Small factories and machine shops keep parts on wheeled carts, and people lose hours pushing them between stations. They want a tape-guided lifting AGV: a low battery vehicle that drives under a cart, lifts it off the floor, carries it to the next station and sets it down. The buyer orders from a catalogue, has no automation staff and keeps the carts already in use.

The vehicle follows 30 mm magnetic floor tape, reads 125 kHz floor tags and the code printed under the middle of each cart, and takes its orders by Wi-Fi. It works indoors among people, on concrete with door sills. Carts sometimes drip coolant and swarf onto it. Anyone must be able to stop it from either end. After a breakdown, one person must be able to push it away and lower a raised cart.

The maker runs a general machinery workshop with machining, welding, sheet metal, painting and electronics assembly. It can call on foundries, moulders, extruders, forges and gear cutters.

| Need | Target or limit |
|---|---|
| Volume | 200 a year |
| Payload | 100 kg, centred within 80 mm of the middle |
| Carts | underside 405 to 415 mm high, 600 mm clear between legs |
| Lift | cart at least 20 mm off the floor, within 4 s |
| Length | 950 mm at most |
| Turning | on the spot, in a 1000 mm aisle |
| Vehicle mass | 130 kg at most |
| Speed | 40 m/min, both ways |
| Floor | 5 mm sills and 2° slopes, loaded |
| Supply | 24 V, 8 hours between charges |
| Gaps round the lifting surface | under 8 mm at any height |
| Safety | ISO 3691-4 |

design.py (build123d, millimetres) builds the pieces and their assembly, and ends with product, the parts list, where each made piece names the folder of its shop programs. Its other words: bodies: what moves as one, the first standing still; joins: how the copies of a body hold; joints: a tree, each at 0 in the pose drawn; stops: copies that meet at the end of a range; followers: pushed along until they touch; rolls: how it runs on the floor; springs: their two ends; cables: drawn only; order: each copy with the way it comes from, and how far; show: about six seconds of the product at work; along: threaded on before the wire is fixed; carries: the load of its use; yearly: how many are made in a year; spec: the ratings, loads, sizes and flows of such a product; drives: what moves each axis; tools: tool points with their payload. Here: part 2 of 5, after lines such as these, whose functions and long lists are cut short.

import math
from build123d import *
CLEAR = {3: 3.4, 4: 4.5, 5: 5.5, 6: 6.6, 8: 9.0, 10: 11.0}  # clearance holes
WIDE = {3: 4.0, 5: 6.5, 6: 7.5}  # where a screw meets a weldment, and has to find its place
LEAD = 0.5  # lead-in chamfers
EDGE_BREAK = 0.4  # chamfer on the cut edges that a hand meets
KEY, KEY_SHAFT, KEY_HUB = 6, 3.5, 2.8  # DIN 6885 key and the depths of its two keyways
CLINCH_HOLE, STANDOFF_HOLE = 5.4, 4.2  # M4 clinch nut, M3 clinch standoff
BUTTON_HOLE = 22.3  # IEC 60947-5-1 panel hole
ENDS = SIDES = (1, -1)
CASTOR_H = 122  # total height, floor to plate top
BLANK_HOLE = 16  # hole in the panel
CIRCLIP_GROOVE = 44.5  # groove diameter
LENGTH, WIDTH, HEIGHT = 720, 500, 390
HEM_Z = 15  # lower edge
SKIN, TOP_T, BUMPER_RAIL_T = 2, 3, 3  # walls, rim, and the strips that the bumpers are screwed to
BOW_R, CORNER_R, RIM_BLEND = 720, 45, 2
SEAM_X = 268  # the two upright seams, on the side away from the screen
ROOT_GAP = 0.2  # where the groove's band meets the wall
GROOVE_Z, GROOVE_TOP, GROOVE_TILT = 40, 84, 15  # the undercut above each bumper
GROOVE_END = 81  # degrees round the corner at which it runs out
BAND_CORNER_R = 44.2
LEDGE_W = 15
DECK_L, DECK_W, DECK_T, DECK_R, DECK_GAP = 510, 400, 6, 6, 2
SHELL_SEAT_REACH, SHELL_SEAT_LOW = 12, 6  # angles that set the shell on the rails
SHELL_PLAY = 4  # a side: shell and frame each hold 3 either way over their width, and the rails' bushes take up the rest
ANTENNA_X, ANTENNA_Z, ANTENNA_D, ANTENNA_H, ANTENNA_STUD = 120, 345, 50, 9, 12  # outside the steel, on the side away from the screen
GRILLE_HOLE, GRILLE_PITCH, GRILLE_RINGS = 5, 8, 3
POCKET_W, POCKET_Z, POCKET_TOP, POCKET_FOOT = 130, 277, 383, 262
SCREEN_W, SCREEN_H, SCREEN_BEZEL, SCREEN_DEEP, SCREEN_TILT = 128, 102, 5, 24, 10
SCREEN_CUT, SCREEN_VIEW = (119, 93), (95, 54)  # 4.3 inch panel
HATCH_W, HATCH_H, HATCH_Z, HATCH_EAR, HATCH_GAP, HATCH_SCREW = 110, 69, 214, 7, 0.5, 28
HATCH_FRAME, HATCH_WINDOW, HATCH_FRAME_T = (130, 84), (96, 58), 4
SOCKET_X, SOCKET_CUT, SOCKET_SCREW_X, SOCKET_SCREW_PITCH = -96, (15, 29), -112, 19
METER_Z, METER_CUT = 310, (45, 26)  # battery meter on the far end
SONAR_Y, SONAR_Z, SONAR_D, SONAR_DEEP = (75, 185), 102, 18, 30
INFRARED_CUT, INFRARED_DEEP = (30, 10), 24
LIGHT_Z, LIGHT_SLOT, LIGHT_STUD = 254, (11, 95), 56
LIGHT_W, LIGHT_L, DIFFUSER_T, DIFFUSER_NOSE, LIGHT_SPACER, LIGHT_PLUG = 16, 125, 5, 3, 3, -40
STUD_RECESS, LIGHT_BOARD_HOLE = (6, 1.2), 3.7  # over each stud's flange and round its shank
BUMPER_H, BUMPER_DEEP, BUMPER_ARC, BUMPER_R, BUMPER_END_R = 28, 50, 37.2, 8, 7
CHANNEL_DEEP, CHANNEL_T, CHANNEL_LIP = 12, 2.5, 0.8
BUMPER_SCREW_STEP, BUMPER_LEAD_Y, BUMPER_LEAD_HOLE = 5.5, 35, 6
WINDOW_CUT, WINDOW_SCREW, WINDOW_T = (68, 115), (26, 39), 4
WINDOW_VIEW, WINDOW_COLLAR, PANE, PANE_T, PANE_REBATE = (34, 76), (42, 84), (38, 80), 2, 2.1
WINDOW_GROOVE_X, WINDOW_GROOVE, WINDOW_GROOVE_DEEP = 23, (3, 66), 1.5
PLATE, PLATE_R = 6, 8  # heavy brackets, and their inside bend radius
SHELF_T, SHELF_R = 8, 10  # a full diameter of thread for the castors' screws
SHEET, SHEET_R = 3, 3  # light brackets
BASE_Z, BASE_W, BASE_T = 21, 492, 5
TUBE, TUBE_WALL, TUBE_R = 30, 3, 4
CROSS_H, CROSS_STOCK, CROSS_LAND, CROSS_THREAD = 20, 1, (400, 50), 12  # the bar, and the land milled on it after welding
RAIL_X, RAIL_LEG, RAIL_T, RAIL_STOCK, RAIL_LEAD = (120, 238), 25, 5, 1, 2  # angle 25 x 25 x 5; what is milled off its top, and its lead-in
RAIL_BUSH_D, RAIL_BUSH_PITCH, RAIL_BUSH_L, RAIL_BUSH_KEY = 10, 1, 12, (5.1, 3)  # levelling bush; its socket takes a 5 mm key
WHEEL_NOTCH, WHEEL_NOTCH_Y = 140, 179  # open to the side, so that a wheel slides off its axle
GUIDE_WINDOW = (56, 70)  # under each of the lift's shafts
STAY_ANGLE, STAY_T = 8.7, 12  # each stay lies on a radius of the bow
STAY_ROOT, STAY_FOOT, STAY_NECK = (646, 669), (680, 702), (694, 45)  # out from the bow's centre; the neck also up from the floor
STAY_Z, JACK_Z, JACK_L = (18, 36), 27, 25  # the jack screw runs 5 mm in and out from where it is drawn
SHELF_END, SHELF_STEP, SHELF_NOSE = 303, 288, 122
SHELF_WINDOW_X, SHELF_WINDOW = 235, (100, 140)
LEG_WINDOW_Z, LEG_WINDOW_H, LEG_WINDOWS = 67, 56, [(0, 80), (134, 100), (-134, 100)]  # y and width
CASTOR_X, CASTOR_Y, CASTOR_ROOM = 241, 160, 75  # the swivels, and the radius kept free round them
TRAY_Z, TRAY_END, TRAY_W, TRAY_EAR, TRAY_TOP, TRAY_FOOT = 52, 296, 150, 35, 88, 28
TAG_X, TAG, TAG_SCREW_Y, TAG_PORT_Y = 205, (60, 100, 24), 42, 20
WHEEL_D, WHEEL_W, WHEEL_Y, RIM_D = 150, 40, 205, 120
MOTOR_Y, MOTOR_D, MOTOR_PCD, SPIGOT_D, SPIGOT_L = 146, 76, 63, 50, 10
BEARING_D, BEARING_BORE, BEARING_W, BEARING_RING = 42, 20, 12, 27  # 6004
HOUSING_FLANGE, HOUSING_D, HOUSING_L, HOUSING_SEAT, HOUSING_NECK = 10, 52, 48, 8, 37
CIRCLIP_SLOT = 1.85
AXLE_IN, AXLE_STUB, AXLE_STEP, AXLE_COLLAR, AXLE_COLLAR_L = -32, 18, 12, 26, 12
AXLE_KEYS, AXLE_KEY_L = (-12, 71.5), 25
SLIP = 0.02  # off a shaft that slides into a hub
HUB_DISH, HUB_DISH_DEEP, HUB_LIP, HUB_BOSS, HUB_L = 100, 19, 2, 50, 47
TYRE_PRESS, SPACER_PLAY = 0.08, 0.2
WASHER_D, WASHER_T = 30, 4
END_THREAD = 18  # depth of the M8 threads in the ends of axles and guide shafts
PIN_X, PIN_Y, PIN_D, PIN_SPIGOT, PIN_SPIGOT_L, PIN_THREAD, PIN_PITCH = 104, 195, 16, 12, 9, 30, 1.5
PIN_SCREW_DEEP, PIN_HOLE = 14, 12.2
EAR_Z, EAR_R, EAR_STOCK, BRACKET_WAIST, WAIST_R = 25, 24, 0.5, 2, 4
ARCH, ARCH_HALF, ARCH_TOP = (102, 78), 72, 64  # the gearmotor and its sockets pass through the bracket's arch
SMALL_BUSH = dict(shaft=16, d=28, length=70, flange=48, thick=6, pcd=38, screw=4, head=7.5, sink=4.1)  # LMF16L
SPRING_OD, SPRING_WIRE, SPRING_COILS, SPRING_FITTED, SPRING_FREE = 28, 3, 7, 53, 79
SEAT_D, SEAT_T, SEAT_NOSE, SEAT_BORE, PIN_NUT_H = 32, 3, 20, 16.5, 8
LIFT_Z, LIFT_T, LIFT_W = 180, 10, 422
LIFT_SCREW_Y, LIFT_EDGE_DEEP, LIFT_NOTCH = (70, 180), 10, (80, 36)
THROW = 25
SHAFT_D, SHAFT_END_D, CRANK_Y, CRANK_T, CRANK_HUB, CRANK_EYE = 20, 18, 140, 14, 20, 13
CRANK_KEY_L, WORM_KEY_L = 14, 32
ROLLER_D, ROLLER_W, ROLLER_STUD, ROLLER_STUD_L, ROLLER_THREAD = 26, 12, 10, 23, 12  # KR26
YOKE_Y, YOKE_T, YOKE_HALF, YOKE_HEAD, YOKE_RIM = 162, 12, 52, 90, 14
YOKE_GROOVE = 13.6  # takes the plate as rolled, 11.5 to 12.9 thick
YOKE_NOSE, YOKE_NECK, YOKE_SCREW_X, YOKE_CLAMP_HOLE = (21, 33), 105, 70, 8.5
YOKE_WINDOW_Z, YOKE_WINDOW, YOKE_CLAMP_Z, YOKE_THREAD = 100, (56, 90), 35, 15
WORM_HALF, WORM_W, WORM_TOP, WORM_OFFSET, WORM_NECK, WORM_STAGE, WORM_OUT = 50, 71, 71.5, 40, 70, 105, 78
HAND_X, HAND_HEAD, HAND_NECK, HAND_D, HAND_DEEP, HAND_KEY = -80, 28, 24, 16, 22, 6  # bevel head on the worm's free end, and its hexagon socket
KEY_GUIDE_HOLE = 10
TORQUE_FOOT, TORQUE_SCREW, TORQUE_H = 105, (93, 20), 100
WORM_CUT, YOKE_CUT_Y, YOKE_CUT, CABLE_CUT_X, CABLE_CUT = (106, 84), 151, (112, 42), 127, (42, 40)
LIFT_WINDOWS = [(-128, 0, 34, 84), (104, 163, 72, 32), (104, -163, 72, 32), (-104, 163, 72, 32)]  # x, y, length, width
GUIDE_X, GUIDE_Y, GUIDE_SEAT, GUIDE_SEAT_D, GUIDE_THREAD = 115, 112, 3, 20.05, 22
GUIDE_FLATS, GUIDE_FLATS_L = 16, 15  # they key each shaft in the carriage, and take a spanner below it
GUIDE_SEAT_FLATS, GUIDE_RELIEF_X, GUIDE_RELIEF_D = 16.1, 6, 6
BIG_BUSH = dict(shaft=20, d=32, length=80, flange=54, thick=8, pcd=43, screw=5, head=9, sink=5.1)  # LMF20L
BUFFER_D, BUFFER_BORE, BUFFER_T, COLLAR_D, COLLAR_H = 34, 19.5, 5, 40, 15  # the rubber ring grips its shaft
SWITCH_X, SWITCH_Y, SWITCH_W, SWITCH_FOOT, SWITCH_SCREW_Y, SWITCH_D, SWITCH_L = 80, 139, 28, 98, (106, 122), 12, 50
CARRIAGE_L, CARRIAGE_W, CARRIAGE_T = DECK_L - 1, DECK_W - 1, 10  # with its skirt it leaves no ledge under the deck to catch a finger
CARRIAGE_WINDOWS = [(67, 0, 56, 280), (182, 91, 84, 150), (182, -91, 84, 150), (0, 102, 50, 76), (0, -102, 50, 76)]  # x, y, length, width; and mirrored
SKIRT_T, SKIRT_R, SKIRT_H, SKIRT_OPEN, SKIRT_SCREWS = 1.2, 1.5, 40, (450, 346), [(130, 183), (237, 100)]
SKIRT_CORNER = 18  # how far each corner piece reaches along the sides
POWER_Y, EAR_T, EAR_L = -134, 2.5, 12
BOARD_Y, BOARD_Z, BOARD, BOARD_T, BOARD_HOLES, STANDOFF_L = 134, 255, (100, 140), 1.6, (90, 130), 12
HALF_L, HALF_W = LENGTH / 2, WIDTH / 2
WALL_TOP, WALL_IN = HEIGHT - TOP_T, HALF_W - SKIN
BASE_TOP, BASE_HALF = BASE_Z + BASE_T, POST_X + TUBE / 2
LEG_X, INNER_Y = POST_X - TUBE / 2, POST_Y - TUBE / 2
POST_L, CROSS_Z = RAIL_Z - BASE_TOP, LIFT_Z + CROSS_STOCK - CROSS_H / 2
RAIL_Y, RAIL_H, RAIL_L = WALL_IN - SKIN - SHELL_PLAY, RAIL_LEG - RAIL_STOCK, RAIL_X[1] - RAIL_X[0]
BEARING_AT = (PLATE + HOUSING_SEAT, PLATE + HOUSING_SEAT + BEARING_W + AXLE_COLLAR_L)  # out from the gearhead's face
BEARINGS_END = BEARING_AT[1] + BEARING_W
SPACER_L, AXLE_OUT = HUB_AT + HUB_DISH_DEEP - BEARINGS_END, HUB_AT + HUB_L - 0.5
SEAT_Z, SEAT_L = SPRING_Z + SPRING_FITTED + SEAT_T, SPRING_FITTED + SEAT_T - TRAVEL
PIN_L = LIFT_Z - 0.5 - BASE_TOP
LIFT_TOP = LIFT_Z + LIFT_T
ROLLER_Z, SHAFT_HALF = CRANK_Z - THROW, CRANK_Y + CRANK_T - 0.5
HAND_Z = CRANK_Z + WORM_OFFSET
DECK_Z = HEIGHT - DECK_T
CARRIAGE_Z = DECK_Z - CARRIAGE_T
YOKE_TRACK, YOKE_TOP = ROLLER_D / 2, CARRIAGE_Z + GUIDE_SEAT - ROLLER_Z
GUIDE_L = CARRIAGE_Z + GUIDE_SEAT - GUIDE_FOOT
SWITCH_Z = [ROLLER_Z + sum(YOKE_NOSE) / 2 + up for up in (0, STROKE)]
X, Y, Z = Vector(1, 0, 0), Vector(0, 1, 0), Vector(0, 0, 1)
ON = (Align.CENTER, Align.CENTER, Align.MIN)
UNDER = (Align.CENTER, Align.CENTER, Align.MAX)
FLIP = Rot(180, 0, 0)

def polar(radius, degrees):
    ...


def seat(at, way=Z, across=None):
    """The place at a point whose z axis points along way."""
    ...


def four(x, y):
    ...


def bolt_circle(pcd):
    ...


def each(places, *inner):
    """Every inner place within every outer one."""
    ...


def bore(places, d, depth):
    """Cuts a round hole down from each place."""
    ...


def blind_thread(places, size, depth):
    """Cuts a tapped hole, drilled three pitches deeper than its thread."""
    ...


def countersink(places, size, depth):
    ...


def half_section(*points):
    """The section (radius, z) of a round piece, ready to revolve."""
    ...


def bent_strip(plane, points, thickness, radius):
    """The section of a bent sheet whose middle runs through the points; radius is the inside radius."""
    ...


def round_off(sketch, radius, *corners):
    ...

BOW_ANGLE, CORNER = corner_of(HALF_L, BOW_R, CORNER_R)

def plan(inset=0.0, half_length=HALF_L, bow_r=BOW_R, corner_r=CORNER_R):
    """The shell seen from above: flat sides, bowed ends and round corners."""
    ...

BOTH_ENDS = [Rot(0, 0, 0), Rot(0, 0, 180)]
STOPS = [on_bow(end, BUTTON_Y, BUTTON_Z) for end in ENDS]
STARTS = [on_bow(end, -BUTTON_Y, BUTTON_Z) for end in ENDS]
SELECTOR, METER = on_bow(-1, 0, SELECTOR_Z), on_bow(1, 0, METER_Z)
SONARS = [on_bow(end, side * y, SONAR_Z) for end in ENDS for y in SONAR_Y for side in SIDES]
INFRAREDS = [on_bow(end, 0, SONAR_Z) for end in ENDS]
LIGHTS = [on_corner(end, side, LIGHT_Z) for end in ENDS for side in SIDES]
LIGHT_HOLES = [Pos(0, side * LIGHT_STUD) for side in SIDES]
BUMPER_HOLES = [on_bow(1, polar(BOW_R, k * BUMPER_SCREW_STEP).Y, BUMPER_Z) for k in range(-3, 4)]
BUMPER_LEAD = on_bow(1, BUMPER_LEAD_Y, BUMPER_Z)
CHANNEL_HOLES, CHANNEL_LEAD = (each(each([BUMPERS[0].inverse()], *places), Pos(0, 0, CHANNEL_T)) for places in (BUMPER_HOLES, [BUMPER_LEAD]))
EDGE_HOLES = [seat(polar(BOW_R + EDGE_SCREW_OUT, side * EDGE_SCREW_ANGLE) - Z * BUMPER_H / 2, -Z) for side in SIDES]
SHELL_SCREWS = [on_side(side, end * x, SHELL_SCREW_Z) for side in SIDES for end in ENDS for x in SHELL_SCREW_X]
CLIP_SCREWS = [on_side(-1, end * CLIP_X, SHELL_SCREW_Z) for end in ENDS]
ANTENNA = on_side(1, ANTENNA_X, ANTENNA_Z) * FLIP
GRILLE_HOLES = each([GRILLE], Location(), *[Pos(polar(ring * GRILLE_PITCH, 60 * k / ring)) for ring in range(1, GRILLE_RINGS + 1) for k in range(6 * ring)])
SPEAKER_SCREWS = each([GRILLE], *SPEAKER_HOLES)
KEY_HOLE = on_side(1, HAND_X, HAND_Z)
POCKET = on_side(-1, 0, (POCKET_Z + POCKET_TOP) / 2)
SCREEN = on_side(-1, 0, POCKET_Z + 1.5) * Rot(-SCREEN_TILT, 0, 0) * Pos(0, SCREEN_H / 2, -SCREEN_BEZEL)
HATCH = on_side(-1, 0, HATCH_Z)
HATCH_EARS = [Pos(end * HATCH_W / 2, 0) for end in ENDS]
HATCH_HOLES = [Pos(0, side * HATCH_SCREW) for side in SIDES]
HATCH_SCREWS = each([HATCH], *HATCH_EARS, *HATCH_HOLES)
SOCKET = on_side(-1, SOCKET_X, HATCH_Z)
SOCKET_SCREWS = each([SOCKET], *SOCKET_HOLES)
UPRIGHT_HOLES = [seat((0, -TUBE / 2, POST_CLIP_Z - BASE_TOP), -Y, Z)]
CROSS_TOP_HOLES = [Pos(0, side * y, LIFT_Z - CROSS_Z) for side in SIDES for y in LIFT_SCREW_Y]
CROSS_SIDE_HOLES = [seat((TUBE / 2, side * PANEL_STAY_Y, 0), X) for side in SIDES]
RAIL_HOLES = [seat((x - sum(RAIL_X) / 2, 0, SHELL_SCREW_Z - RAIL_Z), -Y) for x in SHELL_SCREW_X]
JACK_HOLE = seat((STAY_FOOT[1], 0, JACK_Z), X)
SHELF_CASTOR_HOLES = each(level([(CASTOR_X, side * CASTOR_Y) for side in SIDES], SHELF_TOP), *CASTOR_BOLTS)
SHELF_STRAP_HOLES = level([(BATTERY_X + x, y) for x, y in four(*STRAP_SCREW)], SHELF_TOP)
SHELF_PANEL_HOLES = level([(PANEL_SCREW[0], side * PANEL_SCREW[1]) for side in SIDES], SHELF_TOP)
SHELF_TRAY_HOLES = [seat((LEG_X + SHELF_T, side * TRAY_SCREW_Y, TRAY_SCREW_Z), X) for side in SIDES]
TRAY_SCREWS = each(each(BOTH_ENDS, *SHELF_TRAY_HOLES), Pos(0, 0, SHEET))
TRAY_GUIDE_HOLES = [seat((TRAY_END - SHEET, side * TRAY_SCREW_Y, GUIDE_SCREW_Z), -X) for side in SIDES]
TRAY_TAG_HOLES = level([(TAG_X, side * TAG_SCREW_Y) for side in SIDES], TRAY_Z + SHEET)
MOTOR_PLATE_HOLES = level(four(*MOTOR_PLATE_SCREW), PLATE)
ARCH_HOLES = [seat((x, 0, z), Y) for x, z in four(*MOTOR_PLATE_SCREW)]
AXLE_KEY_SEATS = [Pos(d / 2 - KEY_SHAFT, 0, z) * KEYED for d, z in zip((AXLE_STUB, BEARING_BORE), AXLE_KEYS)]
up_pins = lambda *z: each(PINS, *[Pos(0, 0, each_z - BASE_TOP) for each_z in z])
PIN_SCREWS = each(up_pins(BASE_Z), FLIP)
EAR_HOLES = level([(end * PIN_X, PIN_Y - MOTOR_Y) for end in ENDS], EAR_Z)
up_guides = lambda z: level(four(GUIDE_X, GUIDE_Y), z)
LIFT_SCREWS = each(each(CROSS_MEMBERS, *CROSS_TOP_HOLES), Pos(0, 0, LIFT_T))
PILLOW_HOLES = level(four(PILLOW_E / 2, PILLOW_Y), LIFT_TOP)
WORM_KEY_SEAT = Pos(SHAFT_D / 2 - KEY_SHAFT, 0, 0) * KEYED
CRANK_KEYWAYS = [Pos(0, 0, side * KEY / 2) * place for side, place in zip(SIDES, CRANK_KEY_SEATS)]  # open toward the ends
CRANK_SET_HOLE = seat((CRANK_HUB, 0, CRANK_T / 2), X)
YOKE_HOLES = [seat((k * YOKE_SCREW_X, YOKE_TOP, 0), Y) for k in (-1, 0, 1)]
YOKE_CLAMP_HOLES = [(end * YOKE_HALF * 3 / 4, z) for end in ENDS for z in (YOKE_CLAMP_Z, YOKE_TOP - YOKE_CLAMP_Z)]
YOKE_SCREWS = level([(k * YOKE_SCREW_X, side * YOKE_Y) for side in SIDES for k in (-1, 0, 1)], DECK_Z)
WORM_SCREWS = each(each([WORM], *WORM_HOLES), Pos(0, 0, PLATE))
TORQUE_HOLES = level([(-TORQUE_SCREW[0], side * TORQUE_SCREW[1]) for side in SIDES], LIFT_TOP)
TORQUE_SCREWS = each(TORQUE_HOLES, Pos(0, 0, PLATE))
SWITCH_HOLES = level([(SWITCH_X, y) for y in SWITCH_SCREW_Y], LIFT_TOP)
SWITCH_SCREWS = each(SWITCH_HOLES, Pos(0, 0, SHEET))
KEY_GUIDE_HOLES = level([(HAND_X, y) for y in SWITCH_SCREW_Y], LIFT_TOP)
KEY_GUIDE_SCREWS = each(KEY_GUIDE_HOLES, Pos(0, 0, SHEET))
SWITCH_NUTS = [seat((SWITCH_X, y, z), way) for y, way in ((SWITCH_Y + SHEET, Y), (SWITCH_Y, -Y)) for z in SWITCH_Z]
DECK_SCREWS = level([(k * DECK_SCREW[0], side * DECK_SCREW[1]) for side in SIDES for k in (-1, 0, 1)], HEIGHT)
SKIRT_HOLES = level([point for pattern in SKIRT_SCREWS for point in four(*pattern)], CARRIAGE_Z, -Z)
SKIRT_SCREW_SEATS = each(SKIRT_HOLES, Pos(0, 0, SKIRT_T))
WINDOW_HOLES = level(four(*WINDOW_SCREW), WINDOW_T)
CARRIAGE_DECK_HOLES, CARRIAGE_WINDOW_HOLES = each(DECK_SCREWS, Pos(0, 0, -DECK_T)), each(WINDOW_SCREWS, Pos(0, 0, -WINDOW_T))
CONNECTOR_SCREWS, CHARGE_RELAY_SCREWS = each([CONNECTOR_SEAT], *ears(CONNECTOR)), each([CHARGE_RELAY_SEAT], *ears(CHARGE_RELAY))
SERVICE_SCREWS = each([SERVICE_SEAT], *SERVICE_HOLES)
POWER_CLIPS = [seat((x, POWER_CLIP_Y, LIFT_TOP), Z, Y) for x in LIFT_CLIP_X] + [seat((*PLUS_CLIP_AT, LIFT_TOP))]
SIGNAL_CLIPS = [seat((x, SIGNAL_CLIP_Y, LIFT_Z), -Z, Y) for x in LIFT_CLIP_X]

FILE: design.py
LIFT_PLATE_THREADS = {  # size: places on the upper face
    10: PILLOW_HOLES, 8: TORQUE_HOLES, 4: each(CONNECTOR_SCREWS + CHARGE_RELAY_SCREWS, Pos(0, 0, -EAR_T)),
    3: POWER_CLIPS + each(SIGNAL_CLIPS, FLIP * Pos(0, 0, LIFT_T)), 5: SWITCH_HOLES + KEY_GUIDE_HOLES + each(up_guides(LIFT_TOP), *bolt_circle(BIG_BUSH["pcd"])),
}
LIFT_EDGE_HOLES = each(SERVICE_SCREWS, Pos(0, 0, -SKIN))


# ================================================================ shell
def groove_sector():
    """What a groove spans, seen from above; its ends are cut square to the sheet."""
    out = CORNER + polar(100, GROOVE_END)
    with BuildSketch() as sector:
        Polygon((CORNER.X, -CORNER.Y), (out.X, -out.Y), (LENGTH, 0), out, CORNER, align=None)
    return sector.sketch


def hem_edges(wall):
    """Both long edges of a wall's underside; the short ones lie in its seams."""
    return wall.edges().group_by(Axis.Z)[0].filter_by(lambda edge: edge.length > 2 * SKIN)


def pocket_outline():
    with BuildSketch() as outline:
        RectangleRounded(POCKET_W, POCKET_TOP - POCKET_Z, 2)
    return outline.sketch


def shell_wall_blank():
    """The screen side and both ends, rolled from one blank."""
    with BuildPart() as wall:
        with BuildSketch(Plane.XY.offset(HEM_Z)):
            add(plan())
            add(plan(SKIN), mode=Mode.SUBTRACT)
            with Locations((0, HALF_W)):
                Rectangle(2 * SEAM_X, 20, mode=Mode.SUBTRACT)
        extrude(amount=WALL_TOP - HEM_Z)
        with BuildSketch():
            with Locations(*BOTH_ENDS):
                add(groove_sector())
        extrude(amount=GROOVE_TOP, mode=Mode.SUBTRACT)
        through = lambda places: each(places, Pos(0, 0, SKIN))
        for places, d in (
            (STOPS + STARTS + [SELECTOR], BUTTON_HOLE), (SONARS, SONAR_D + 0.5),
            (SHELL_SCREWS[4:], WIDE[5]), (CLIP_SCREWS + SOCKET_SCREWS, CLEAR[3]), (HATCH_SCREWS[:2], CLEAR[4]),
        ):
            bore(through(places), d, 3 * SKIN)
        for places, size, radius in (([SOCKET], SOCKET_CUT, 0.5), ([METER], METER_CUT, 0.5), (INFRAREDS, INFRARED_CUT, 2), (LIGHTS, LIGHT_SLOT, 4)):
            with BuildSketch(*[Plane(place) for place in places]):
                RectangleRounded(*size, radius)
            extrude(amount=2 * SKIN, both=True, mode=Mode.SUBTRACT)
        for opening in wall_openings():
            extrude(opening, SKIN, dir=Y, mode=Mode.SUBTRACT)
    return wall.part


def wall_openings():
    """The two large openings of the screen side."""
    return [POCKET * pocket_outline(), HATCH * hatch_outline(0)]


def make_shell_wall():
    """Its lower edge and the mouths of pocket and hatch are broken."""
    with BuildPart() as wall:
        add(shell_wall_blank())
        chamfer(hem_edges(wall), EDGE_BREAK)
        mouths = wall.faces().sort_by(Axis.Y)[0].inner_wires().sort_by(SortBy.LENGTH)[-2:]
        chamfer(mouths.edges(), EDGE_BREAK)
    return wall.part


def side_wall_blank():
    """The side away from the screen: its four screws, the antenna, the loudspeaker's grille and the hole for the lift's hand key."""
    with BuildPart() as wall:
        with Locations((0, HALF_W - SKIN / 2, HEM_Z)):
            Box(2 * SEAM_X, SKIN, WALL_TOP - HEM_Z, align=ON)
        bore(SHELL_SCREWS[:4], WIDE[5], SKIN)
        bore([ANTENNA * FLIP], ANTENNA_STUD + 0.4, SKIN)
        bore([KEY_HOLE], BLANK_HOLE, SKIN)
        bore(SPEAKER_SCREWS, CLEAR[3], SKIN)
        bore(GRILLE_HOLES, GRILLE_HOLE, SKIN)
    return wall.part


def make_side_wall():
    """Its lower edge and the mouths of the grille are broken."""
    with BuildPart() as wall:
        add(side_wall_blank())
        chamfer(hem_edges(wall), EDGE_BREAK)
        circles = wall.faces().sort_by(Axis.Y)[-1].edges().filter_by(GeomType.CIRCLE)
        chamfer(circles.filter_by(lambda edge: math.isclose(2 * edge.radius, GRILLE_HOLE)), EDGE_BREAK)
    return wall.part


def rim_blank():
    with BuildPart() as rim:
        with BuildSketch():
            add(plan())
            RectangleRounded(DECK_L + 2 * DECK_GAP, DECK_W + 2 * DECK_GAP, DECK_R + DECK_GAP, mode=Mode.SUBTRACT)
        extrude(amount=TOP_T)
    return rim.part


def make_rim():
    """Its outer edge is ground round together with the seam, and the edge round the deck is broken."""
    with BuildPart() as rim:
        add(rim_blank())
        fillet(rim.faces().sort_by(Axis.Z)[-1].outer_wire().edges(), RIM_BLEND)
        chamfer(rim.faces().sort_by(Axis.Z)[-1].inner_wires().edges(), EDGE_BREAK)
    return rim.part


def make_shell_seat():
    """Welded inside the wall: one leg lands on a rail, the other doubles the wall where the rail's bushes bear."""
    leg, top = -SHELL_PLAY - SKIN / 2, RAIL_H + SKIN / 2
    with BuildPart() as angle:
        extrude(bent_strip(Plane.YZ, [(leg, SHELL_SEAT_LOW), (leg, top), (SHELL_SEAT_REACH, top)], SKIN, SKIN), RAIL_L / 2, both=True)
        bore(each(RAIL_HOLES, Pos(0, 0, SHELL_PLAY + SKIN)), WIDE[5], SKIN)
    return angle.part


def make_bumper_rail():
    """Carries on the wall's lower edge under the groove; the welds at its ends are ground flush."""
    with BuildPart() as rail:
        with BuildSketch(Plane.XY.offset(HEM_Z)):
            add(plan())
            add(plan(BUMPER_RAIL_T), mode=Mode.SUBTRACT)
            add(groove_sector(), mode=Mode.INTERSECT)
        extrude(amount=GROOVE_Z - HEM_Z)
        bore(each(BUMPER_HOLES, Pos(0, 0, 1)), 3, BUMPER_RAIL_T + 2)
        bore([BUMPER_LEAD * Pos(0, 0, 1)], BUMPER_LEAD_HOLE, BUMPER_RAIL_T + 2)
    return rail.part


def make_groove_band():
    """The sloping wall of a groove: the shell's own outline, rolled about a leaning axis. All four of its edges lie in seams that are ground flush."""
    squeeze = math.cos(math.radians(GROOVE_TILT))
    top = GROOVE_TOP - SKIN * math.sin(math.radians(GROOVE_TILT)) - ROOT_GAP
    lean = Plane(Pos(HALF_L, 0, top) * Rot(0, GROOVE_TILT, 0) * Pos(-HALF_L, 0, 0))
    with BuildPart() as sleeve:
        with BuildSketch(lean):
            add(plan(0, HALF_L, BOW_R / squeeze, BAND_CORNER_R))
        extrude(amount=GROOVE_TOP, both=True)
        with Locations(((CORNER + polar(CORNER_R, GROOVE_END)).X + 2 * ROOT_GAP, 0, GROOVE_Z)):
            Box(LENGTH, LENGTH, top - GROOVE_Z, align=(Align.MIN, Align.CENTER, Align.MIN), mode=Mode.INTERSECT)
    outside = [face for face in sleeve.faces() if face.normal_at().X > 0.05]
    with BuildPart() as band:
        add(Solid.thicken(Shell(outside), -SKIN))
    return band.part


def make_groove_ledge():
    """Its upper edges lie in the seams to band and rail; the inner edge of its underside, where a hand lifts the shell, is broken."""
    with BuildPart() as ledge:
        with BuildSketch():
            add(plan(BUMPER_RAIL_T + ROOT_GAP / 2))
            add(plan(LEDGE_W), mode=Mode.SUBTRACT)
            with Locations((CORNER.X, 0)):
                Rectangle(LENGTH, LENGTH, align=(Align.MIN, Align.CENTER), mode=Mode.INTERSECT)
        extrude(amount=-SKIN)
        inner = (Pos(0, 0, -SKIN) * plan(LEDGE_W)).wire()
        chamfer(ledge.edges().filter_by(lambda edge: inner.distance_to(edge @ 0.5) < ROOT_GAP), EDGE_BREAK)
    return ledge.part


def pocket_back(z, depth):
    """The y of the pocket's back at height z, that far into the sheet."""
    tilt = math.radians(SCREEN_TILT)
    return SCREEN.position.Y + (z - SCREEN.position.Z) * math.tan(tilt) + depth / math.cos(tilt)


def make_screen_pocket():
    roof = POCKET_TOP + SKIN / 2
    with BuildPart() as pocket:
        line = [(pocket_back(z, SKIN / 2), z) for z in (POCKET_FOOT, roof)] + [(-WALL_IN, roof)]
        extrude(bent_strip(Plane.YZ, line, SKIN, SKIN), POCKET_W / 2, both=True)
        with Locations(SCREEN):
            Box(*SCREEN_CUT, SKIN, align=UNDER, mode=Mode.SUBTRACT)
    return pocket.part


def make_pocket_cheek():
    top = POCKET_TOP + SKIN
    with BuildPart() as cheek:
        with BuildSketch(Plane.YZ):
            Polygon((-WALL_IN, POCKET_FOOT), (pocket_back(POCKET_FOOT, SKIN), POCKET_FOOT), (pocket_back(top, SKIN), top), (-WALL_IN, top), align=None)
        extrude(amount=SKIN)
    return cheek.part


def hatch_outline(gap):
    with BuildSketch() as outline:
        RectangleRounded(HATCH_W - 2 * gap, HATCH_H - 2 * gap, 3 - gap)
        with Locations(*HATCH_EARS):
            Circle(HATCH_EAR + gap, mode=Mode.SUBTRACT)
    return outline.sketch


def make_hatch_cover():
    with BuildPart() as cover:
        extrude(hatch_outline(HATCH_GAP), SKIN, dir=-Z)
        bore(HATCH_HOLES, CLEAR[4], SKIN)
    return cover.part


def make_hatch_frame():
    with BuildPart() as frame:
        with BuildSketch():
            RectangleRounded(*HATCH_FRAME, 4)
            RectangleRounded(*HATCH_WINDOW, 4, mode=Mode.SUBTRACT)
            with Locations(*HATCH_HOLES):
                Circle(HATCH_EAR)
        extrude(amount=-HATCH_FRAME_T)
        bore(HATCH_EARS + HATCH_HOLES, 4, HATCH_FRAME_T)
    return frame.part


def light_outline():
    with BuildSketch() as outline:
        RectangleRounded(LIGHT_W, LIGHT_L, 2)
    return outline.sketch


def diffuser_nose():
    with BuildSketch() as outline:
        RectangleRounded(LIGHT_SLOT[0] - 0.8, LIGHT_SLOT[1] - 0.8, 3.6)
    return outline.sketch


def make_diffuser():
    with BuildPart() as diffuser:
        extrude(light_outline(), -DIFFUSER_T)
        extrude(diffuser_nose(), DIFFUSER_NOSE)
        bore(LIGHT_HOLES, WIDE[3], DIFFUSER_T)
        bore(LIGHT_HOLES, *STUD_RECESS)
    return diffuser.part


def make_light_board():
    with BuildPart() as board:
        extrude(light_outline(), BOARD_T)
        bore(each(LIGHT_HOLES, FLIP), LIGHT_BOARD_HOLE, BOARD_T)
    return board.part


def channel_section():
    """The bumper's channel, as (out from the wall, up); its lips hold the rubber's foot."""
    outer, inner, lip = BUMPER_H / 2, BUMPER_H / 2 - CHANNEL_T, CHANNEL_DEEP - 2
    half = [(0, outer), (CHANNEL_DEEP, outer), (CHANNEL_DEEP, inner - CHANNEL_LIP), (lip, inner - CHANNEL_LIP), (lip, inner), (CHANNEL_T, inner)]
    return [(r, -z) for r, z in half] + half[::-1]


def make_bumper_channel():
    with BuildPart() as channel:
        with BuildSketch(Plane.XZ.rotated((0, 0, -BUMPER_ARC / 2))):
            Polygon(*[(BOW_R + r, z) for r, z in channel_section()], align=None)
        revolve(axis=Axis.Z, revolution_arc=BUMPER_ARC)
        for places, d in ((CHANNEL_HOLES, WIDE[3]), (CHANNEL_LEAD, BUMPER_LEAD_HOLE)):
            bore(each(places, Pos(0, 0, 1)), d, CHANNEL_T + 2)
        bore(EDGE_HOLES, 4, CHANNEL_T)
    return channel.part


# ================================================================ frame
def base_outline():
    with BuildSketch(Plane.XY.offset(BASE_Z)) as outline:
        RectangleRounded(2 * BASE_HALF, BASE_W, 3)
        with Locations(*[(0, side * BASE_W / 2) for side in SIDES]):
            RectangleRounded(WHEEL_NOTCH, BASE_W - 2 * WHEEL_NOTCH_Y, 6, mode=Mode.SUBTRACT)
        with Locations(*four(GUIDE_X, GUIDE_Y)):
            RectangleRounded(*GUIDE_WINDOW, 10, mode=Mode.SUBTRACT)
        with Locations(*four(CASTOR_X, CASTOR_Y)):
            Circle(CASTOR_ROOM, mode=Mode.SUBTRACT)
    return outline.sketch


def make_base_plate():
    with BuildPart() as base:
        extrude(base_outline(), BASE_T)
        chamfer(base.edges().group_by(Axis.Z)[0], EDGE_BREAK)
        countersink(PIN_SCREWS, 6, BASE_T)
    return base.part


def make_upright():
    with BuildPart() as upright:
        with BuildSketch():
            RectangleRounded(TUBE, TUBE, TUBE_R)
            RectangleRounded(TUBE - 2 * TUBE_WALL, TUBE - 2 * TUBE_WALL, TUBE_R - TUBE_WALL, mode=Mode.SUBTRACT)
        extrude(amount=POST_L)
        bore(UPRIGHT_HOLES, 3, TUBE_WALL)
    return upright.part


def make_cross_member():
    """Both lands are milled level after welding, so that the lift plate isn't twisted."""
    with BuildPart() as member:
        Box(TUBE, 2 * INNER_Y, CROSS_H)
        with BuildSketch(Plane.XY.offset(CROSS_H / 2)):
            SlotOverall(*CROSS_LAND, rotation=90)
        extrude(amount=-CROSS_STOCK, mode=Mode.SUBTRACT)
        blind_thread(CROSS_TOP_HOLES + CROSS_SIDE_HOLES, 6, CROSS_THREAD)
    return member.part


def make_shell_rail():
    """The welding jig holds the four milled tops level. Its two bushes are run out to the shell, whatever the two weldments differ in width."""
    with BuildPart() as rail:
        with BuildSketch(Plane.YZ) as section:
            Polygon((0, 0), (RAIL_LEG, 0), (RAIL_LEG, RAIL_T), (RAIL_T, RAIL_T), (RAIL_T, RAIL_H), (0, RAIL_H), align=None)
            chamfer(section.vertices().sort_by_distance((0, RAIL_H, 0))[0], RAIL_LEAD)
        extrude(amount=RAIL_L / 2, both=True)
        bore(RAIL_HOLES, RAIL_BUSH_D, RAIL_T)
    return rail.part


def make_bumper_stay():
    """Takes a bump into the castor shelf. It ends 15 mm short of the bumper's rail; its jack screw is run out to the rail once the shell is on."""
    (low, high), (heel, nose) = STAY_Z, STAY_FOOT
    with BuildPart() as stay:
        with BuildSketch(Plane.XZ) as outline:
            Polygon((STAY_ROOT[0], CASTOR_H), (heel, high), (heel, low), (nose, low), (nose, high), STAY_NECK, (STAY_ROOT[1], CASTOR_H), align=None)
            round_off(outline, 6, (heel, high), STAY_NECK)
        extrude(amount=STAY_T / 2, both=True)
        bore([JACK_HOLE], 6, nose - heel)
    return stay.part


def make_castor_shelf():
    """Carries two castors, and the battery or the electrical panel."""
    leg, top = LEG_X + SHELF_T / 2, CASTOR_H + SHELF_T / 2
    with BuildPart() as shelf:
        extrude(bent_strip(Plane.XZ, [(leg, BASE_TOP), (leg, top), (SHELF_END, top)], SHELF_T, SHELF_R), INNER_Y, both=True)
        with BuildSketch(Plane.XY.offset(CASTOR_H)):
            nose, step = SHELF_NOSE, SHELF_END - SHELF_STEP
            Polygon((SHELF_END, nose), (SHELF_END, HALF_W), (SHELF_STEP, HALF_W), (SHELF_STEP, nose + step), align=None)  # room for the outer sensors
            mirror(about=Plane.XZ)
            with Locations((SHELF_WINDOW_X, 0)):
                RectangleRounded(*SHELF_WINDOW, 10)
        extrude(amount=SHELF_T, dir=Z, mode=Mode.SUBTRACT)
        with BuildSketch(Plane.YZ.offset(LEG_X)):
            for y, width in LEG_WINDOWS:
                with Locations((y, LEG_WINDOW_Z)):
                    RectangleRounded(width, LEG_WINDOW_H, 10)
        extrude(amount=SHELF_T, mode=Mode.SUBTRACT)
        bore(SHELF_CASTOR_HOLES, 8, SHELF_T)
        bore(SHELF_STRAP_HOLES + SHELF_PANEL_HOLES + SHELF_TRAY_HOLES, 5, SHELF_T)
    return shelf.part


def make_sensor_tray():
    """Aluminium, so that it doesn't disturb the guide bar."""
    back, floor, front = LEG_X + SHELF_T + SHEET / 2, TRAY_Z + SHEET / 2, TRAY_END - SHEET / 2
    with BuildPart() as tray:
        line = [(back, TRAY_TOP), (back, floor), (front, floor), (front, TRAY_FOOT)]
        extrude(bent_strip(Plane.XZ, line, SHEET, SHEET_R), TRAY_W / 2, both=True)
        with BuildSketch(Plane.XY.offset(TRAY_Z)):  # cable way between the two ears
            with Locations((LEG_X + SHELF_T, 0)):
                RectangleRounded(28, TRAY_W - 2 * TRAY_EAR, 3)
        extrude(amount=TRAY_TOP, mode=Mode.SUBTRACT)
        bore(TRAY_SCREWS[:2], CLEAR[5], SHEET)
        bore(TRAY_GUIDE_HOLES + TRAY_TAG_HOLES, CLINCH_HOLE, SHEET)
        bore([Pos(TAG_X, TAG_PORT_Y, TRAY_Z + SHEET)], 12.4, SHEET)
    return tray.part


# ================================================================ drive modules
def bent_wheel_bracket():
    """Its two ears carry the ball bushes. The motor plate closes its arch, through which the whole drive comes out sideways."""
    low, arm, reach, ear = -MOTOR_D / 2, PIN_X - EAR_R, PIN_Y - MOTOR_Y, EAR_Z + EAR_STOCK - PLATE / 2
    tops = each(EAR_HOLES, Pos(0, 0, EAR_STOCK))
    with BuildPart() as bracket:
        with BuildSketch(Plane.XZ) as web:
            Polygon((-arm, low), (arm, low), (arm, BRACKET_WAIST), (ARCH_HALF, BRACKET_WAIST), (ARCH_HALF, ARCH_TOP),
                    (-ARCH_HALF, ARCH_TOP), (-ARCH_HALF, BRACKET_WAIST), (-arm, BRACKET_WAIST), align=None)
            round_off(web, 3, *[(end * ARCH_HALF, BRACKET_WAIST) for end in ENDS])
            round_off(web, 20, *[(end * ARCH_HALF, ARCH_TOP) for end in ENDS])
            with Locations((0, low)):
                RectangleRounded(ARCH[0], 2 * ARCH[1], 8, mode=Mode.SUBTRACT)
        extrude(amount=PLATE)
        line = [(-PLATE / 2, low), (-PLATE / 2, ear), (reach, ear)]
        for end in ENDS:
            extrude(bent_strip(Plane.YZ.offset(end * PIN_X), line, PLATE, PLATE_R), EAR_R, both=True)
        fillet([bracket.edges().sort_by_distance((end * arm, -PLATE / 2, BRACKET_WAIST))[0] for end in ENDS], WAIST_R)  # the ears' load turns into the web here
        with Locations(*tops):
            Cylinder(EAR_R, PLATE, align=UNDER)
        bore(ARCH_HOLES, 6, PLATE)
        bore(tops, SMALL_BUSH["d"] + 0.5, PLATE)  # the bushes line up on the pins before they are tightened
        bore(each(tops, *bolt_circle(SMALL_BUSH["pcd"])), 4, PLATE)
    return bracket.part


def make_wheel_bracket():
    """Both ears are faced in one set-up after bending, or the bushes would bind on their pins."""
    with BuildPart() as bracket:
        add(bent_wheel_bracket())
        with Locations(*EAR_HOLES):
            Box(2 * EAR_R + 2, 2 * EAR_R + 2, EAR_STOCK, align=ON, mode=Mode.SUBTRACT)
    return bracket.part


def make_motor_plate():
    """Gearhead on one face, bearing housing on the other."""
    with BuildPart() as plate:
        extrude(rounded((2 * ARCH_HALF, MOTOR_D), 8), PLATE)
        bore([FLIP], SPIGOT_D + 0.3, PLATE)
        bore(each(bolt_circle(MOTOR_PCD), FLIP), CLEAR[5], PLATE)
        bore(MOTOR_PLATE_HOLES, CLEAR[6], PLATE)
    return plate.part


def housing_profiles():
    """Flange, barrel, bearing seat and pilot, in turn round the section."""
    flange, barrel, pilot, bearing, neck = MOTOR_D / 2, HOUSING_D / 2, SPIGOT_D / 2, BEARING_D / 2, HOUSING_NECK / 2
    pilot_deep = SPIGOT_L - PLATE + 1
    return (
        [(flange - LEAD, 0), (flange, LEAD), (flange, HOUSING_FLANGE)],
        [(barrel, HOUSING_FLANGE), (barrel, HOUSING_L - LEAD), (barrel - LEAD, HOUSING_L)],
        [(bearing + LEAD, HOUSING_L), (bearing, HOUSING_L - LEAD), (bearing, HOUSING_SEAT), (neck, HOUSING_SEAT)],
        [(neck, pilot_deep), (pilot, pilot_deep), (pilot, LEAD), (pilot + LEAD, 0)],
    )


def make_bearing_housing():
    with BuildPart() as housing:
        revolve(half_section(*sum(housing_profiles(), [])), Axis.Z)
        bore([Pos(0, 0, BEARINGS_END - PLATE + CIRCLIP_SLOT)], CIRCLIP_GROOVE, CIRCLIP_SLOT)
        bore(each(bolt_circle(MOTOR_PCD), FLIP), CLEAR[5], HOUSING_FLANGE)
    return housing.part


def key_outline(length):
    with BuildSketch() as outline:
        SlotOverall(length, KEY)
    return outline.sketch

def keyway(place, length):
    with BuildSketch(Plane(place)) as outline:
        add(key_outline(length))
    return outline.sketch


def axle_profile():
    stub, journal, wheel, collar = (AXLE_STUB - SLIP) / 2, BEARING_BORE / 2 + 0.004, (BEARING_BORE - SLIP) / 2, AXLE_COLLAR / 2  # journals k5
    inner, outer = BEARING_AT[0] + BEARING_W, BEARING_AT[1]
    return [
        (stub - LEAD, AXLE_IN), (stub, AXLE_IN + LEAD), (stub, AXLE_STEP), (journal - LEAD, AXLE_STEP), (journal, AXLE_STEP + LEAD),
        (journal, inner), (collar, inner), (collar, outer), (journal, outer), (journal, BEARINGS_END), (wheel, BEARINGS_END + 1),
        (wheel, AXLE_OUT - LEAD), (wheel - LEAD, AXLE_OUT),
    ]


def make_axle():
    with BuildPart() as axle:
        revolve(half_section((0, AXLE_IN), *axle_profile(), (0, AXLE_OUT)), Axis.Z)
        for place in AXLE_KEY_SEATS:
            extrude(keyway(place, AXLE_KEY_L), KEY, mode=Mode.SUBTRACT)
        blind_thread([Pos(0, 0, AXLE_OUT)], 8, END_THREAD)
    return axle.part


def make_wheel_spacer():
    with BuildPart() as spacer:
        Cylinder(AXLE_COLLAR / 2, SPACER_L, align=ON)
        bore([FLIP], BEARING_BORE + SPACER_PLAY, SPACER_L)
    return spacer.part


def hub_keyway(bore_d, length):
    Box(bore_d / 2 + KEY_HUB, KEY, length, align=(Align.MIN, Align.CENTER, Align.MIN), mode=Mode.SUBTRACT)


def hub_profiles():
    """Rim, boss and dish, in turn round the section."""
    rim, lip, hole, boss = (RIM_D + TYRE_PRESS) / 2, RIM_D / 2 + HUB_LIP, BEARING_BORE / 2, HUB_BOSS / 2
    return (
        [(rim - 1, 0), (rim, 1), (rim, WHEEL_W), (lip, WHEEL_W), (lip, WHEEL_W + HUB_LIP)],
        [(boss, WHEEL_W + HUB_LIP), (boss, HUB_L - 1), (boss - 1, HUB_L)],
        [(hole, HUB_L), (hole, HUB_DISH_DEEP + LEAD), (hole + LEAD, HUB_DISH_DEEP), (HUB_DISH / 2, HUB_DISH_DEEP), (HUB_DISH / 2, 0)],
    )


def make_wheel_hub():
    """The rim is knurled, so that the tyre's band grips over its whole tolerance; the band seats on the lip."""
    with BuildPart() as hub:
        revolve(half_section(*sum(hub_profiles(), [])), Axis.Z)  # the knurl's teeth stand above this plain rim
        hub_keyway(BEARING_BORE, HUB_L)
    return hub.part


def make_end_washer():
    with BuildPart() as washer:
        Cylinder(WASHER_D / 2, WASHER_T, align=ON)
        chamfer(washer.edges().sort_by(Axis.Z)[-1], LEAD)
        bore([FLIP], CLEAR[8], WASHER_T)
    return washer.part


def pin_profile():
    r, spigot, top = PIN_D / 2, PIN_SPIGOT / 2, PIN_L + PIN_SPIGOT_L
    return [(r - LEAD, 0), (r, LEAD), (r, PIN_L - 1), (r - 1, PIN_L), (spigot, PIN_L), (spigot, top - 1), (spigot - 1, top)]


def make_guide_pin():
    """Stands on the base plate and is hard where its bush runs; the spigot enters the lift plate, and a soft M16 x 1.5 below it takes the spring's nuts."""
    with BuildPart() as pin:
        revolve(half_section((0, 0), *pin_profile(), (0, PIN_L + PIN_SPIGOT_L)), Axis.Z)
        blind_thread([FLIP], 6, PIN_SCREW_DEEP)
    return pin.part


def make_spring():
    with BuildPart() as spring:
        Cylinder(SPRING_OD / 2, SPRING_FITTED, align=ON)
        bore([FLIP], SPRING_OD - 2 * SPRING_WIRE, SPRING_FITTED)
    return spring.part


def make_spring_seat():
    """Its nose guides the spring and is the suspension's upper stop."""
    nose = SEAT_NOSE / 2
    with BuildPart() as cup:
        revolve(half_section(
            (SEAT_BORE / 2, 0), (SEAT_D / 2, 0), (SEAT_D / 2, SEAT_T), (nose, SEAT_T), (nose, SEAT_L - LEAD), (nose - LEAD, SEAT_L), (SEAT_BORE / 2, SEAT_L),
        ), Axis.Z)
    return cup.part


# ================================================================ lift
def make_lift_plate():
    with BuildPart() as plate:
        with BuildSketch(Plane.XY.offset(LIFT_Z)):
            Rectangle(2 * BASE_HALF, LIFT_W)
            with Locations(*four(BASE_HALF, LIFT_W / 2)):  # clear of the uprights' welds
                RectangleRounded(*LIFT_NOTCH, 5, mode=Mode.SUBTRACT)
            RectangleRounded(*WORM_CUT, 5, mode=Mode.SUBTRACT)
            with Locations(*[(0, side * YOKE_CUT_Y) for side in SIDES]):
                RectangleRounded(*YOKE_CUT, 3, mode=Mode.SUBTRACT)
            with Locations((CABLE_CUT_X, 0)):
                RectangleRounded(*CABLE_CUT, 8, mode=Mode.SUBTRACT)
            for x, y, length, width in LIFT_WINDOWS:
                with Locations((x, y)):
                    RectangleRounded(length, width, 10, mode=Mode.SUBTRACT)
        extrude(amount=LIFT_T)
        bore(up_guides(LIFT_TOP), BIG_BUSH["d"], LIFT_T)  # H7
        bore(up_pins(LIFT_TOP), PIN_HOLE, LIFT_T)
        bore(LIFT_SCREWS, WIDE[6], LIFT_T)
        for size, places in LIFT_PLATE_THREADS.items():
            bore(places, size, LIFT_T)
        blind_thread(LIFT_EDGE_HOLES, 5, LIFT_EDGE_DEEP)
    return plate.part


def shaft_end_profile():
    r, end = SHAFT_D / 2, (SHAFT_END_D - SLIP) / 2
    return [(r, CRANK_Y - 0.3), (r - 0.3, CRANK_Y), (end, CRANK_Y), (end, SHAFT_HALF - LEAD), (end - LEAD, SHAFT_HALF)]


def make_crank_shaft():
    """Ground bar, h7; the three keyways lie in one line, so the cranks are in phase."""
    half = shaft_end_profile()
    with BuildPart() as shaft:
        revolve(half_section((0, -SHAFT_HALF), *[(r, -z) for r, z in half[::-1]], *half, (0, SHAFT_HALF)), Axis.Z)
        extrude(keyway(WORM_KEY_SEAT, WORM_KEY_L), KEY, mode=Mode.SUBTRACT)
        for place in CRANK_KEYWAYS:
            extrude(keyway(place, CRANK_KEY_L + KEY), KEY, mode=Mode.SUBTRACT)
    return shaft.part


def crank_outline():
    slope = math.degrees(math.acos((CRANK_EYE - CRANK_HUB) / THROW))
    hub, eye = polar(CRANK_HUB, slope), polar(CRANK_EYE, slope) - X * THROW
    with BuildSketch() as outline:
        with BuildLine():
            ThreePointArc((hub.X, -hub.Y), (CRANK_HUB, 0), hub)
            ThreePointArc(eye, (-THROW - CRANK_EYE, 0), (eye.X, -eye.Y))
            for side in SIDES:
                Line((hub.X, side * hub.Y), (eye.X, side * eye.Y))
        make_face()
    return outline.sketch


def make_crank():
    with BuildPart() as crank:
        extrude(crank_outline(), CRANK_T, dir=Z)
        bore([FLIP], SHAFT_END_D, CRANK_T)  # H7
        bore([Pos(-THROW, 0, CRANK_T)], ROLLER_STUD, CRANK_T)  # H7
        hub_keyway(SHAFT_END_D, CRANK_T)
        bore([CRANK_SET_HOLE], 6, CRANK_HUB - SHAFT_END_D / 2)
    return crank.part


def make_yoke():
    """Its hardened lower edge lies on the roller, so that the deck comes down by its weight and the crank can't pull it."""
    flare = YOKE_TOP - YOKE_RIM
    with BuildPart() as yoke:
        with BuildSketch(Plane.XY.offset(-YOKE_T / 2)) as outline:
            Polygon(
                (-YOKE_HALF, YOKE_TRACK), (YOKE_HALF, YOKE_TRACK), (YOKE_HALF, YOKE_NOSE[0]),
                (YOKE_HEAD, YOKE_NOSE[0]), (YOKE_HEAD, YOKE_NOSE[1]), (YOKE_HALF, YOKE_NOSE[1]),  # the nose that the two switches see
                (YOKE_HALF, YOKE_NECK), (YOKE_HEAD, flare), (YOKE_HEAD, YOKE_TOP), (-YOKE_HEAD, YOKE_TOP), (-YOKE_HEAD, flare), (-YOKE_HALF, YOKE_NECK), align=None)
            round_off(outline, 6, *[(YOKE_HALF, z) for z in YOKE_NOSE])
            with Locations((0, YOKE_WINDOW_Z)):
                RectangleRounded(*YOKE_WINDOW, 12, mode=Mode.SUBTRACT)
            with Locations(*YOKE_CLAMP_HOLES):
                Circle(YOKE_CLAMP_HOLE / 2, mode=Mode.SUBTRACT)
        extrude(amount=YOKE_T)
        blind_thread(YOKE_HOLES, 6, YOKE_THREAD)
    return yoke.part


def make_guide_shaft():
    with BuildPart() as shaft:
        Cylinder(BIG_BUSH["shaft"] / 2, GUIDE_L, align=ON)
        chamfer(shaft.edges().filter_by(GeomType.CIRCLE), LEAD)
        blind_thread([FLIP], 8, END_THREAD)
        blind_thread([Pos(0, 0, GUIDE_L)], 10, GUIDE_THREAD)
        with Locations(*[seat((0, side * GUIDE_FLATS / 2, GUIDE_L), side * Y) for side in SIDES]):
            Box(BIG_BUSH["shaft"], 2 * GUIDE_FLATS_L, GUIDE_FLATS, align=ON, mode=Mode.SUBTRACT)
    return shaft.part


def make_buffer_ring():
    with BuildPart() as ring:
        Cylinder(BUFFER_D / 2, BUFFER_T, align=ON)
        bore([FLIP], BUFFER_BORE, BUFFER_T)
    return ring.part


def make_torque_bracket():
    back, foot = -WORM_HALF - PLATE / 2, LIFT_TOP + PLATE / 2
    with BuildPart() as bracket:
        line = [(-TORQUE_FOOT, foot), (back, foot), (back, LIFT_TOP + TORQUE_H)]
        extrude(bent_strip(Plane.XZ, line, PLATE, PLATE_R), WORM_W / 2, both=True)
        with BuildSketch(Plane.YZ.offset(-WORM_HALF)):  # fork round the hand drive's neck
            with Locations((0, LIFT_TOP + TORQUE_H)):
                SlotCenterToCenter(2 * (LIFT_TOP + TORQUE_H - HAND_Z), HAND_NECK + 2, rotation=90)
        extrude(amount=-PLATE, mode=Mode.SUBTRACT)
        bore(WORM_SCREWS, CLEAR[6], PLATE)
        bore(TORQUE_SCREWS, CLEAR[8], PLATE)
    return bracket.part


def upstand(x, top):
    """The section of a light bracket that stands on the lift plate."""
    back, foot = SWITCH_Y + SHEET / 2, LIFT_TOP + SHEET / 2
    return bent_strip(Plane.YZ.offset(x), [(SWITCH_FOOT, foot), (back, foot), (back, top)], SHEET, SHEET_R)


def make_switch_bracket():
    with BuildPart() as bracket:
        extrude(upstand(SWITCH_X, SWITCH_Z[1] + 18), SWITCH_W / 2, both=True)
        with BuildSketch(*[Plane(place) for place in SWITCH_NUTS[:2]]):
            SlotCenterToCenter(6, SWITCH_D + 0.4, rotation=90)
        extrude(amount=-SHEET, mode=Mode.SUBTRACT)
        bore(SWITCH_SCREWS, CLEAR[5], SHEET)
    return bracket.part


def make_key_guide():
    """Leads a long hexagon key from the hole in the side wall into the lift's hand drive."""
    with BuildPart() as guide:
        extrude(upstand(HAND_X, HAND_Z + SWITCH_W / 2), SWITCH_W / 2, both=True)
        bore([seat((HAND_X, SWITCH_Y + SHEET, HAND_Z), Y)], KEY_GUIDE_HOLE, SHEET)
        bore(KEY_GUIDE_SCREWS, CLEAR[5], SHEET)
    return guide.part


def yoke_grooves():
    with BuildSketch(Plane.XY.offset(CARRIAGE_Z)) as grooves:
        with Locations(*[(0, side * YOKE_Y) for side in SIDES]):
            SlotCenterToCenter(2 * YOKE_HEAD + 1, YOKE_GROOVE)
    return grooves.sketch


def guide_seat(inset=0.0):
    """Takes a shaft's end with its two flats, so that the shaft can't turn with its screw; each flat runs out in two reliefs."""
    flats, relief = GUIDE_SEAT_FLATS - 2 * inset, GUIDE_RELIEF_D / 2 - inset
    with BuildSketch() as outline:
        Circle(GUIDE_SEAT_D / 2 - inset)
        Rectangle(GUIDE_SEAT_D + 1, flats, mode=Mode.INTERSECT)
        RectangleRounded(2 * (GUIDE_RELIEF_X + relief), flats, relief)
    return outline.sketch


def make_carriage():
    """Seats for the guide shafts and grooves for the yokes are cut in one set-up."""
    with BuildPart() as carriage:
        with BuildSketch(Plane.XY.offset(CARRIAGE_Z)):
            RectangleRounded(CARRIAGE_L, CARRIAGE_W, DECK_R)
            RectangleRounded(WINDOW_COLLAR[0] + 0.6, WINDOW_COLLAR[1] + 0.6, 5, mode=Mode.SUBTRACT)
            for x, y, length, width in CARRIAGE_WINDOWS:
                with Locations((x, y), (-x, y)):
                    RectangleRounded(length, width, 12, mode=Mode.SUBTRACT)
        extrude(amount=CARRIAGE_T)
        extrude(yoke_grooves(), GUIDE_SEAT, mode=Mode.SUBTRACT)
        chamfer(carriage.edges(Select.LAST).group_by(Axis.Z)[0], LEAD)
        with BuildSketch(*[Plane(place) for place in up_guides(CARRIAGE_Z)]):
            add(guide_seat())
        extrude(amount=GUIDE_SEAT, mode=Mode.SUBTRACT)
        chamfer(carriage.edges(Select.LAST).group_by(Axis.Z)[0], LEAD)
        countersink(up_guides(DECK_Z), 10, CARRIAGE_T)
        countersink(YOKE_SCREWS, 6, CARRIAGE_T)
        bore(CARRIAGE_DECK_HOLES, 6, CARRIAGE_T)
        bore(SKIRT_HOLES, 4, CARRIAGE_T)
        bore(CARRIAGE_WINDOW_HOLES, CLEAR[3], CARRIAGE_T)
    return carriage.part


def make_skirt():
    """Closes the gap under the raised deck."""
    top, low = CARRIAGE_Z - SKIRT_T / 2, CARRIAGE_Z - SKIRT_H
    with BuildPart() as skirt:
        for plane, span, breadth in ((Plane.XZ, CARRIAGE_L, CARRIAGE_W), (Plane.YZ, CARRIAGE_W, CARRIAGE_L)):
            side = span / 2 - SKIRT_T / 2
            extrude(bent_strip(plane, [(-side, low), (-side, top), (side, top), (side, low)], SKIRT_T, SKIRT_R), breadth / 2 - SKIRT_CORNER, both=True)
        with BuildSketch(Plane.XY.offset(CARRIAGE_Z)):
            RectangleRounded(*SKIRT_OPEN, 10)
        extrude(amount=-SKIRT_T, mode=Mode.SUBTRACT)
        bore(SKIRT_SCREW_SEATS, CLEAR[4], SKIRT_T)
    return skirt.part


def make_skirt_corner():
    """Welded between two flaps and ground flush with the carriage's corner, so that no slot takes a finger."""
    middle = -SKIRT_T / 2
    with BuildPart() as corner:
        extrude(bent_strip(Plane.XY, [(middle, -SKIRT_CORNER), (middle, middle), (-SKIRT_CORNER, middle)], SKIRT_T, DECK_R - SKIRT_T), SKIRT_H, dir=-Z)
    return corner.part


# ================================================================ deck
def deck_outline():
    with BuildSketch(Plane.XY.offset(DECK_Z)) as outline:
        RectangleRounded(DECK_L, DECK_W, DECK_R)
        RectangleRounded(*WINDOW_CUT, 3, mode=Mode.SUBTRACT)
    return outline.sketch


def make_deck():
    with BuildPart() as deck:
        extrude(deck_outline(), DECK_T)
        chamfer(deck.edges().group_by(Axis.Z)[-1], EDGE_BREAK)
        countersink(DECK_SCREWS, 6, DECK_T)
    return deck.part


def rounded(size, radius, grow=0.0):
    with BuildSketch() as outline:
        RectangleRounded(size[0] + grow, size[1] + grow, radius)
    return outline.sketch


def window_outlines():
    with BuildSketch() as groove:
        with Locations((WINDOW_GROOVE_X, 0)):
            SlotOverall(WINDOW_GROOVE[1], WINDOW_GROOVE[0], rotation=90)
    return dict(flange=rounded(WINDOW_CUT, 3, -2), collar=rounded(WINDOW_COLLAR, 5), view=rounded(WINDOW_VIEW, 3.5), rebate=rounded(PANE, 3.5, 0.6), groove=groove.sketch)


def make_window_frame():
    """Lies on the carriage, just under the deck's face; its rebate holds the pane against the code reader."""
    outline = window_outlines()
    with BuildPart() as frame:
        extrude(outline["flange"], WINDOW_T)
        extrude(outline["collar"], -CARRIAGE_T)
        extrude(outline["view"], CARRIAGE_T, both=True, mode=Mode.SUBTRACT)
        extrude(Pos(0, 0, -CARRIAGE_T) * outline["rebate"], PANE_REBATE, mode=Mode.SUBTRACT)
        extrude(Pos(0, 0, WINDOW_T) * outline["groove"], -WINDOW_GROOVE_DEEP, mode=Mode.SUBTRACT)
        countersink(WINDOW_HOLES, 3, WINDOW_T)
    return frame.part


def make_window_pane():
    with BuildPart() as pane:
        extrude(rounded(PANE, 3.5), PANE_T)
    return pane.part
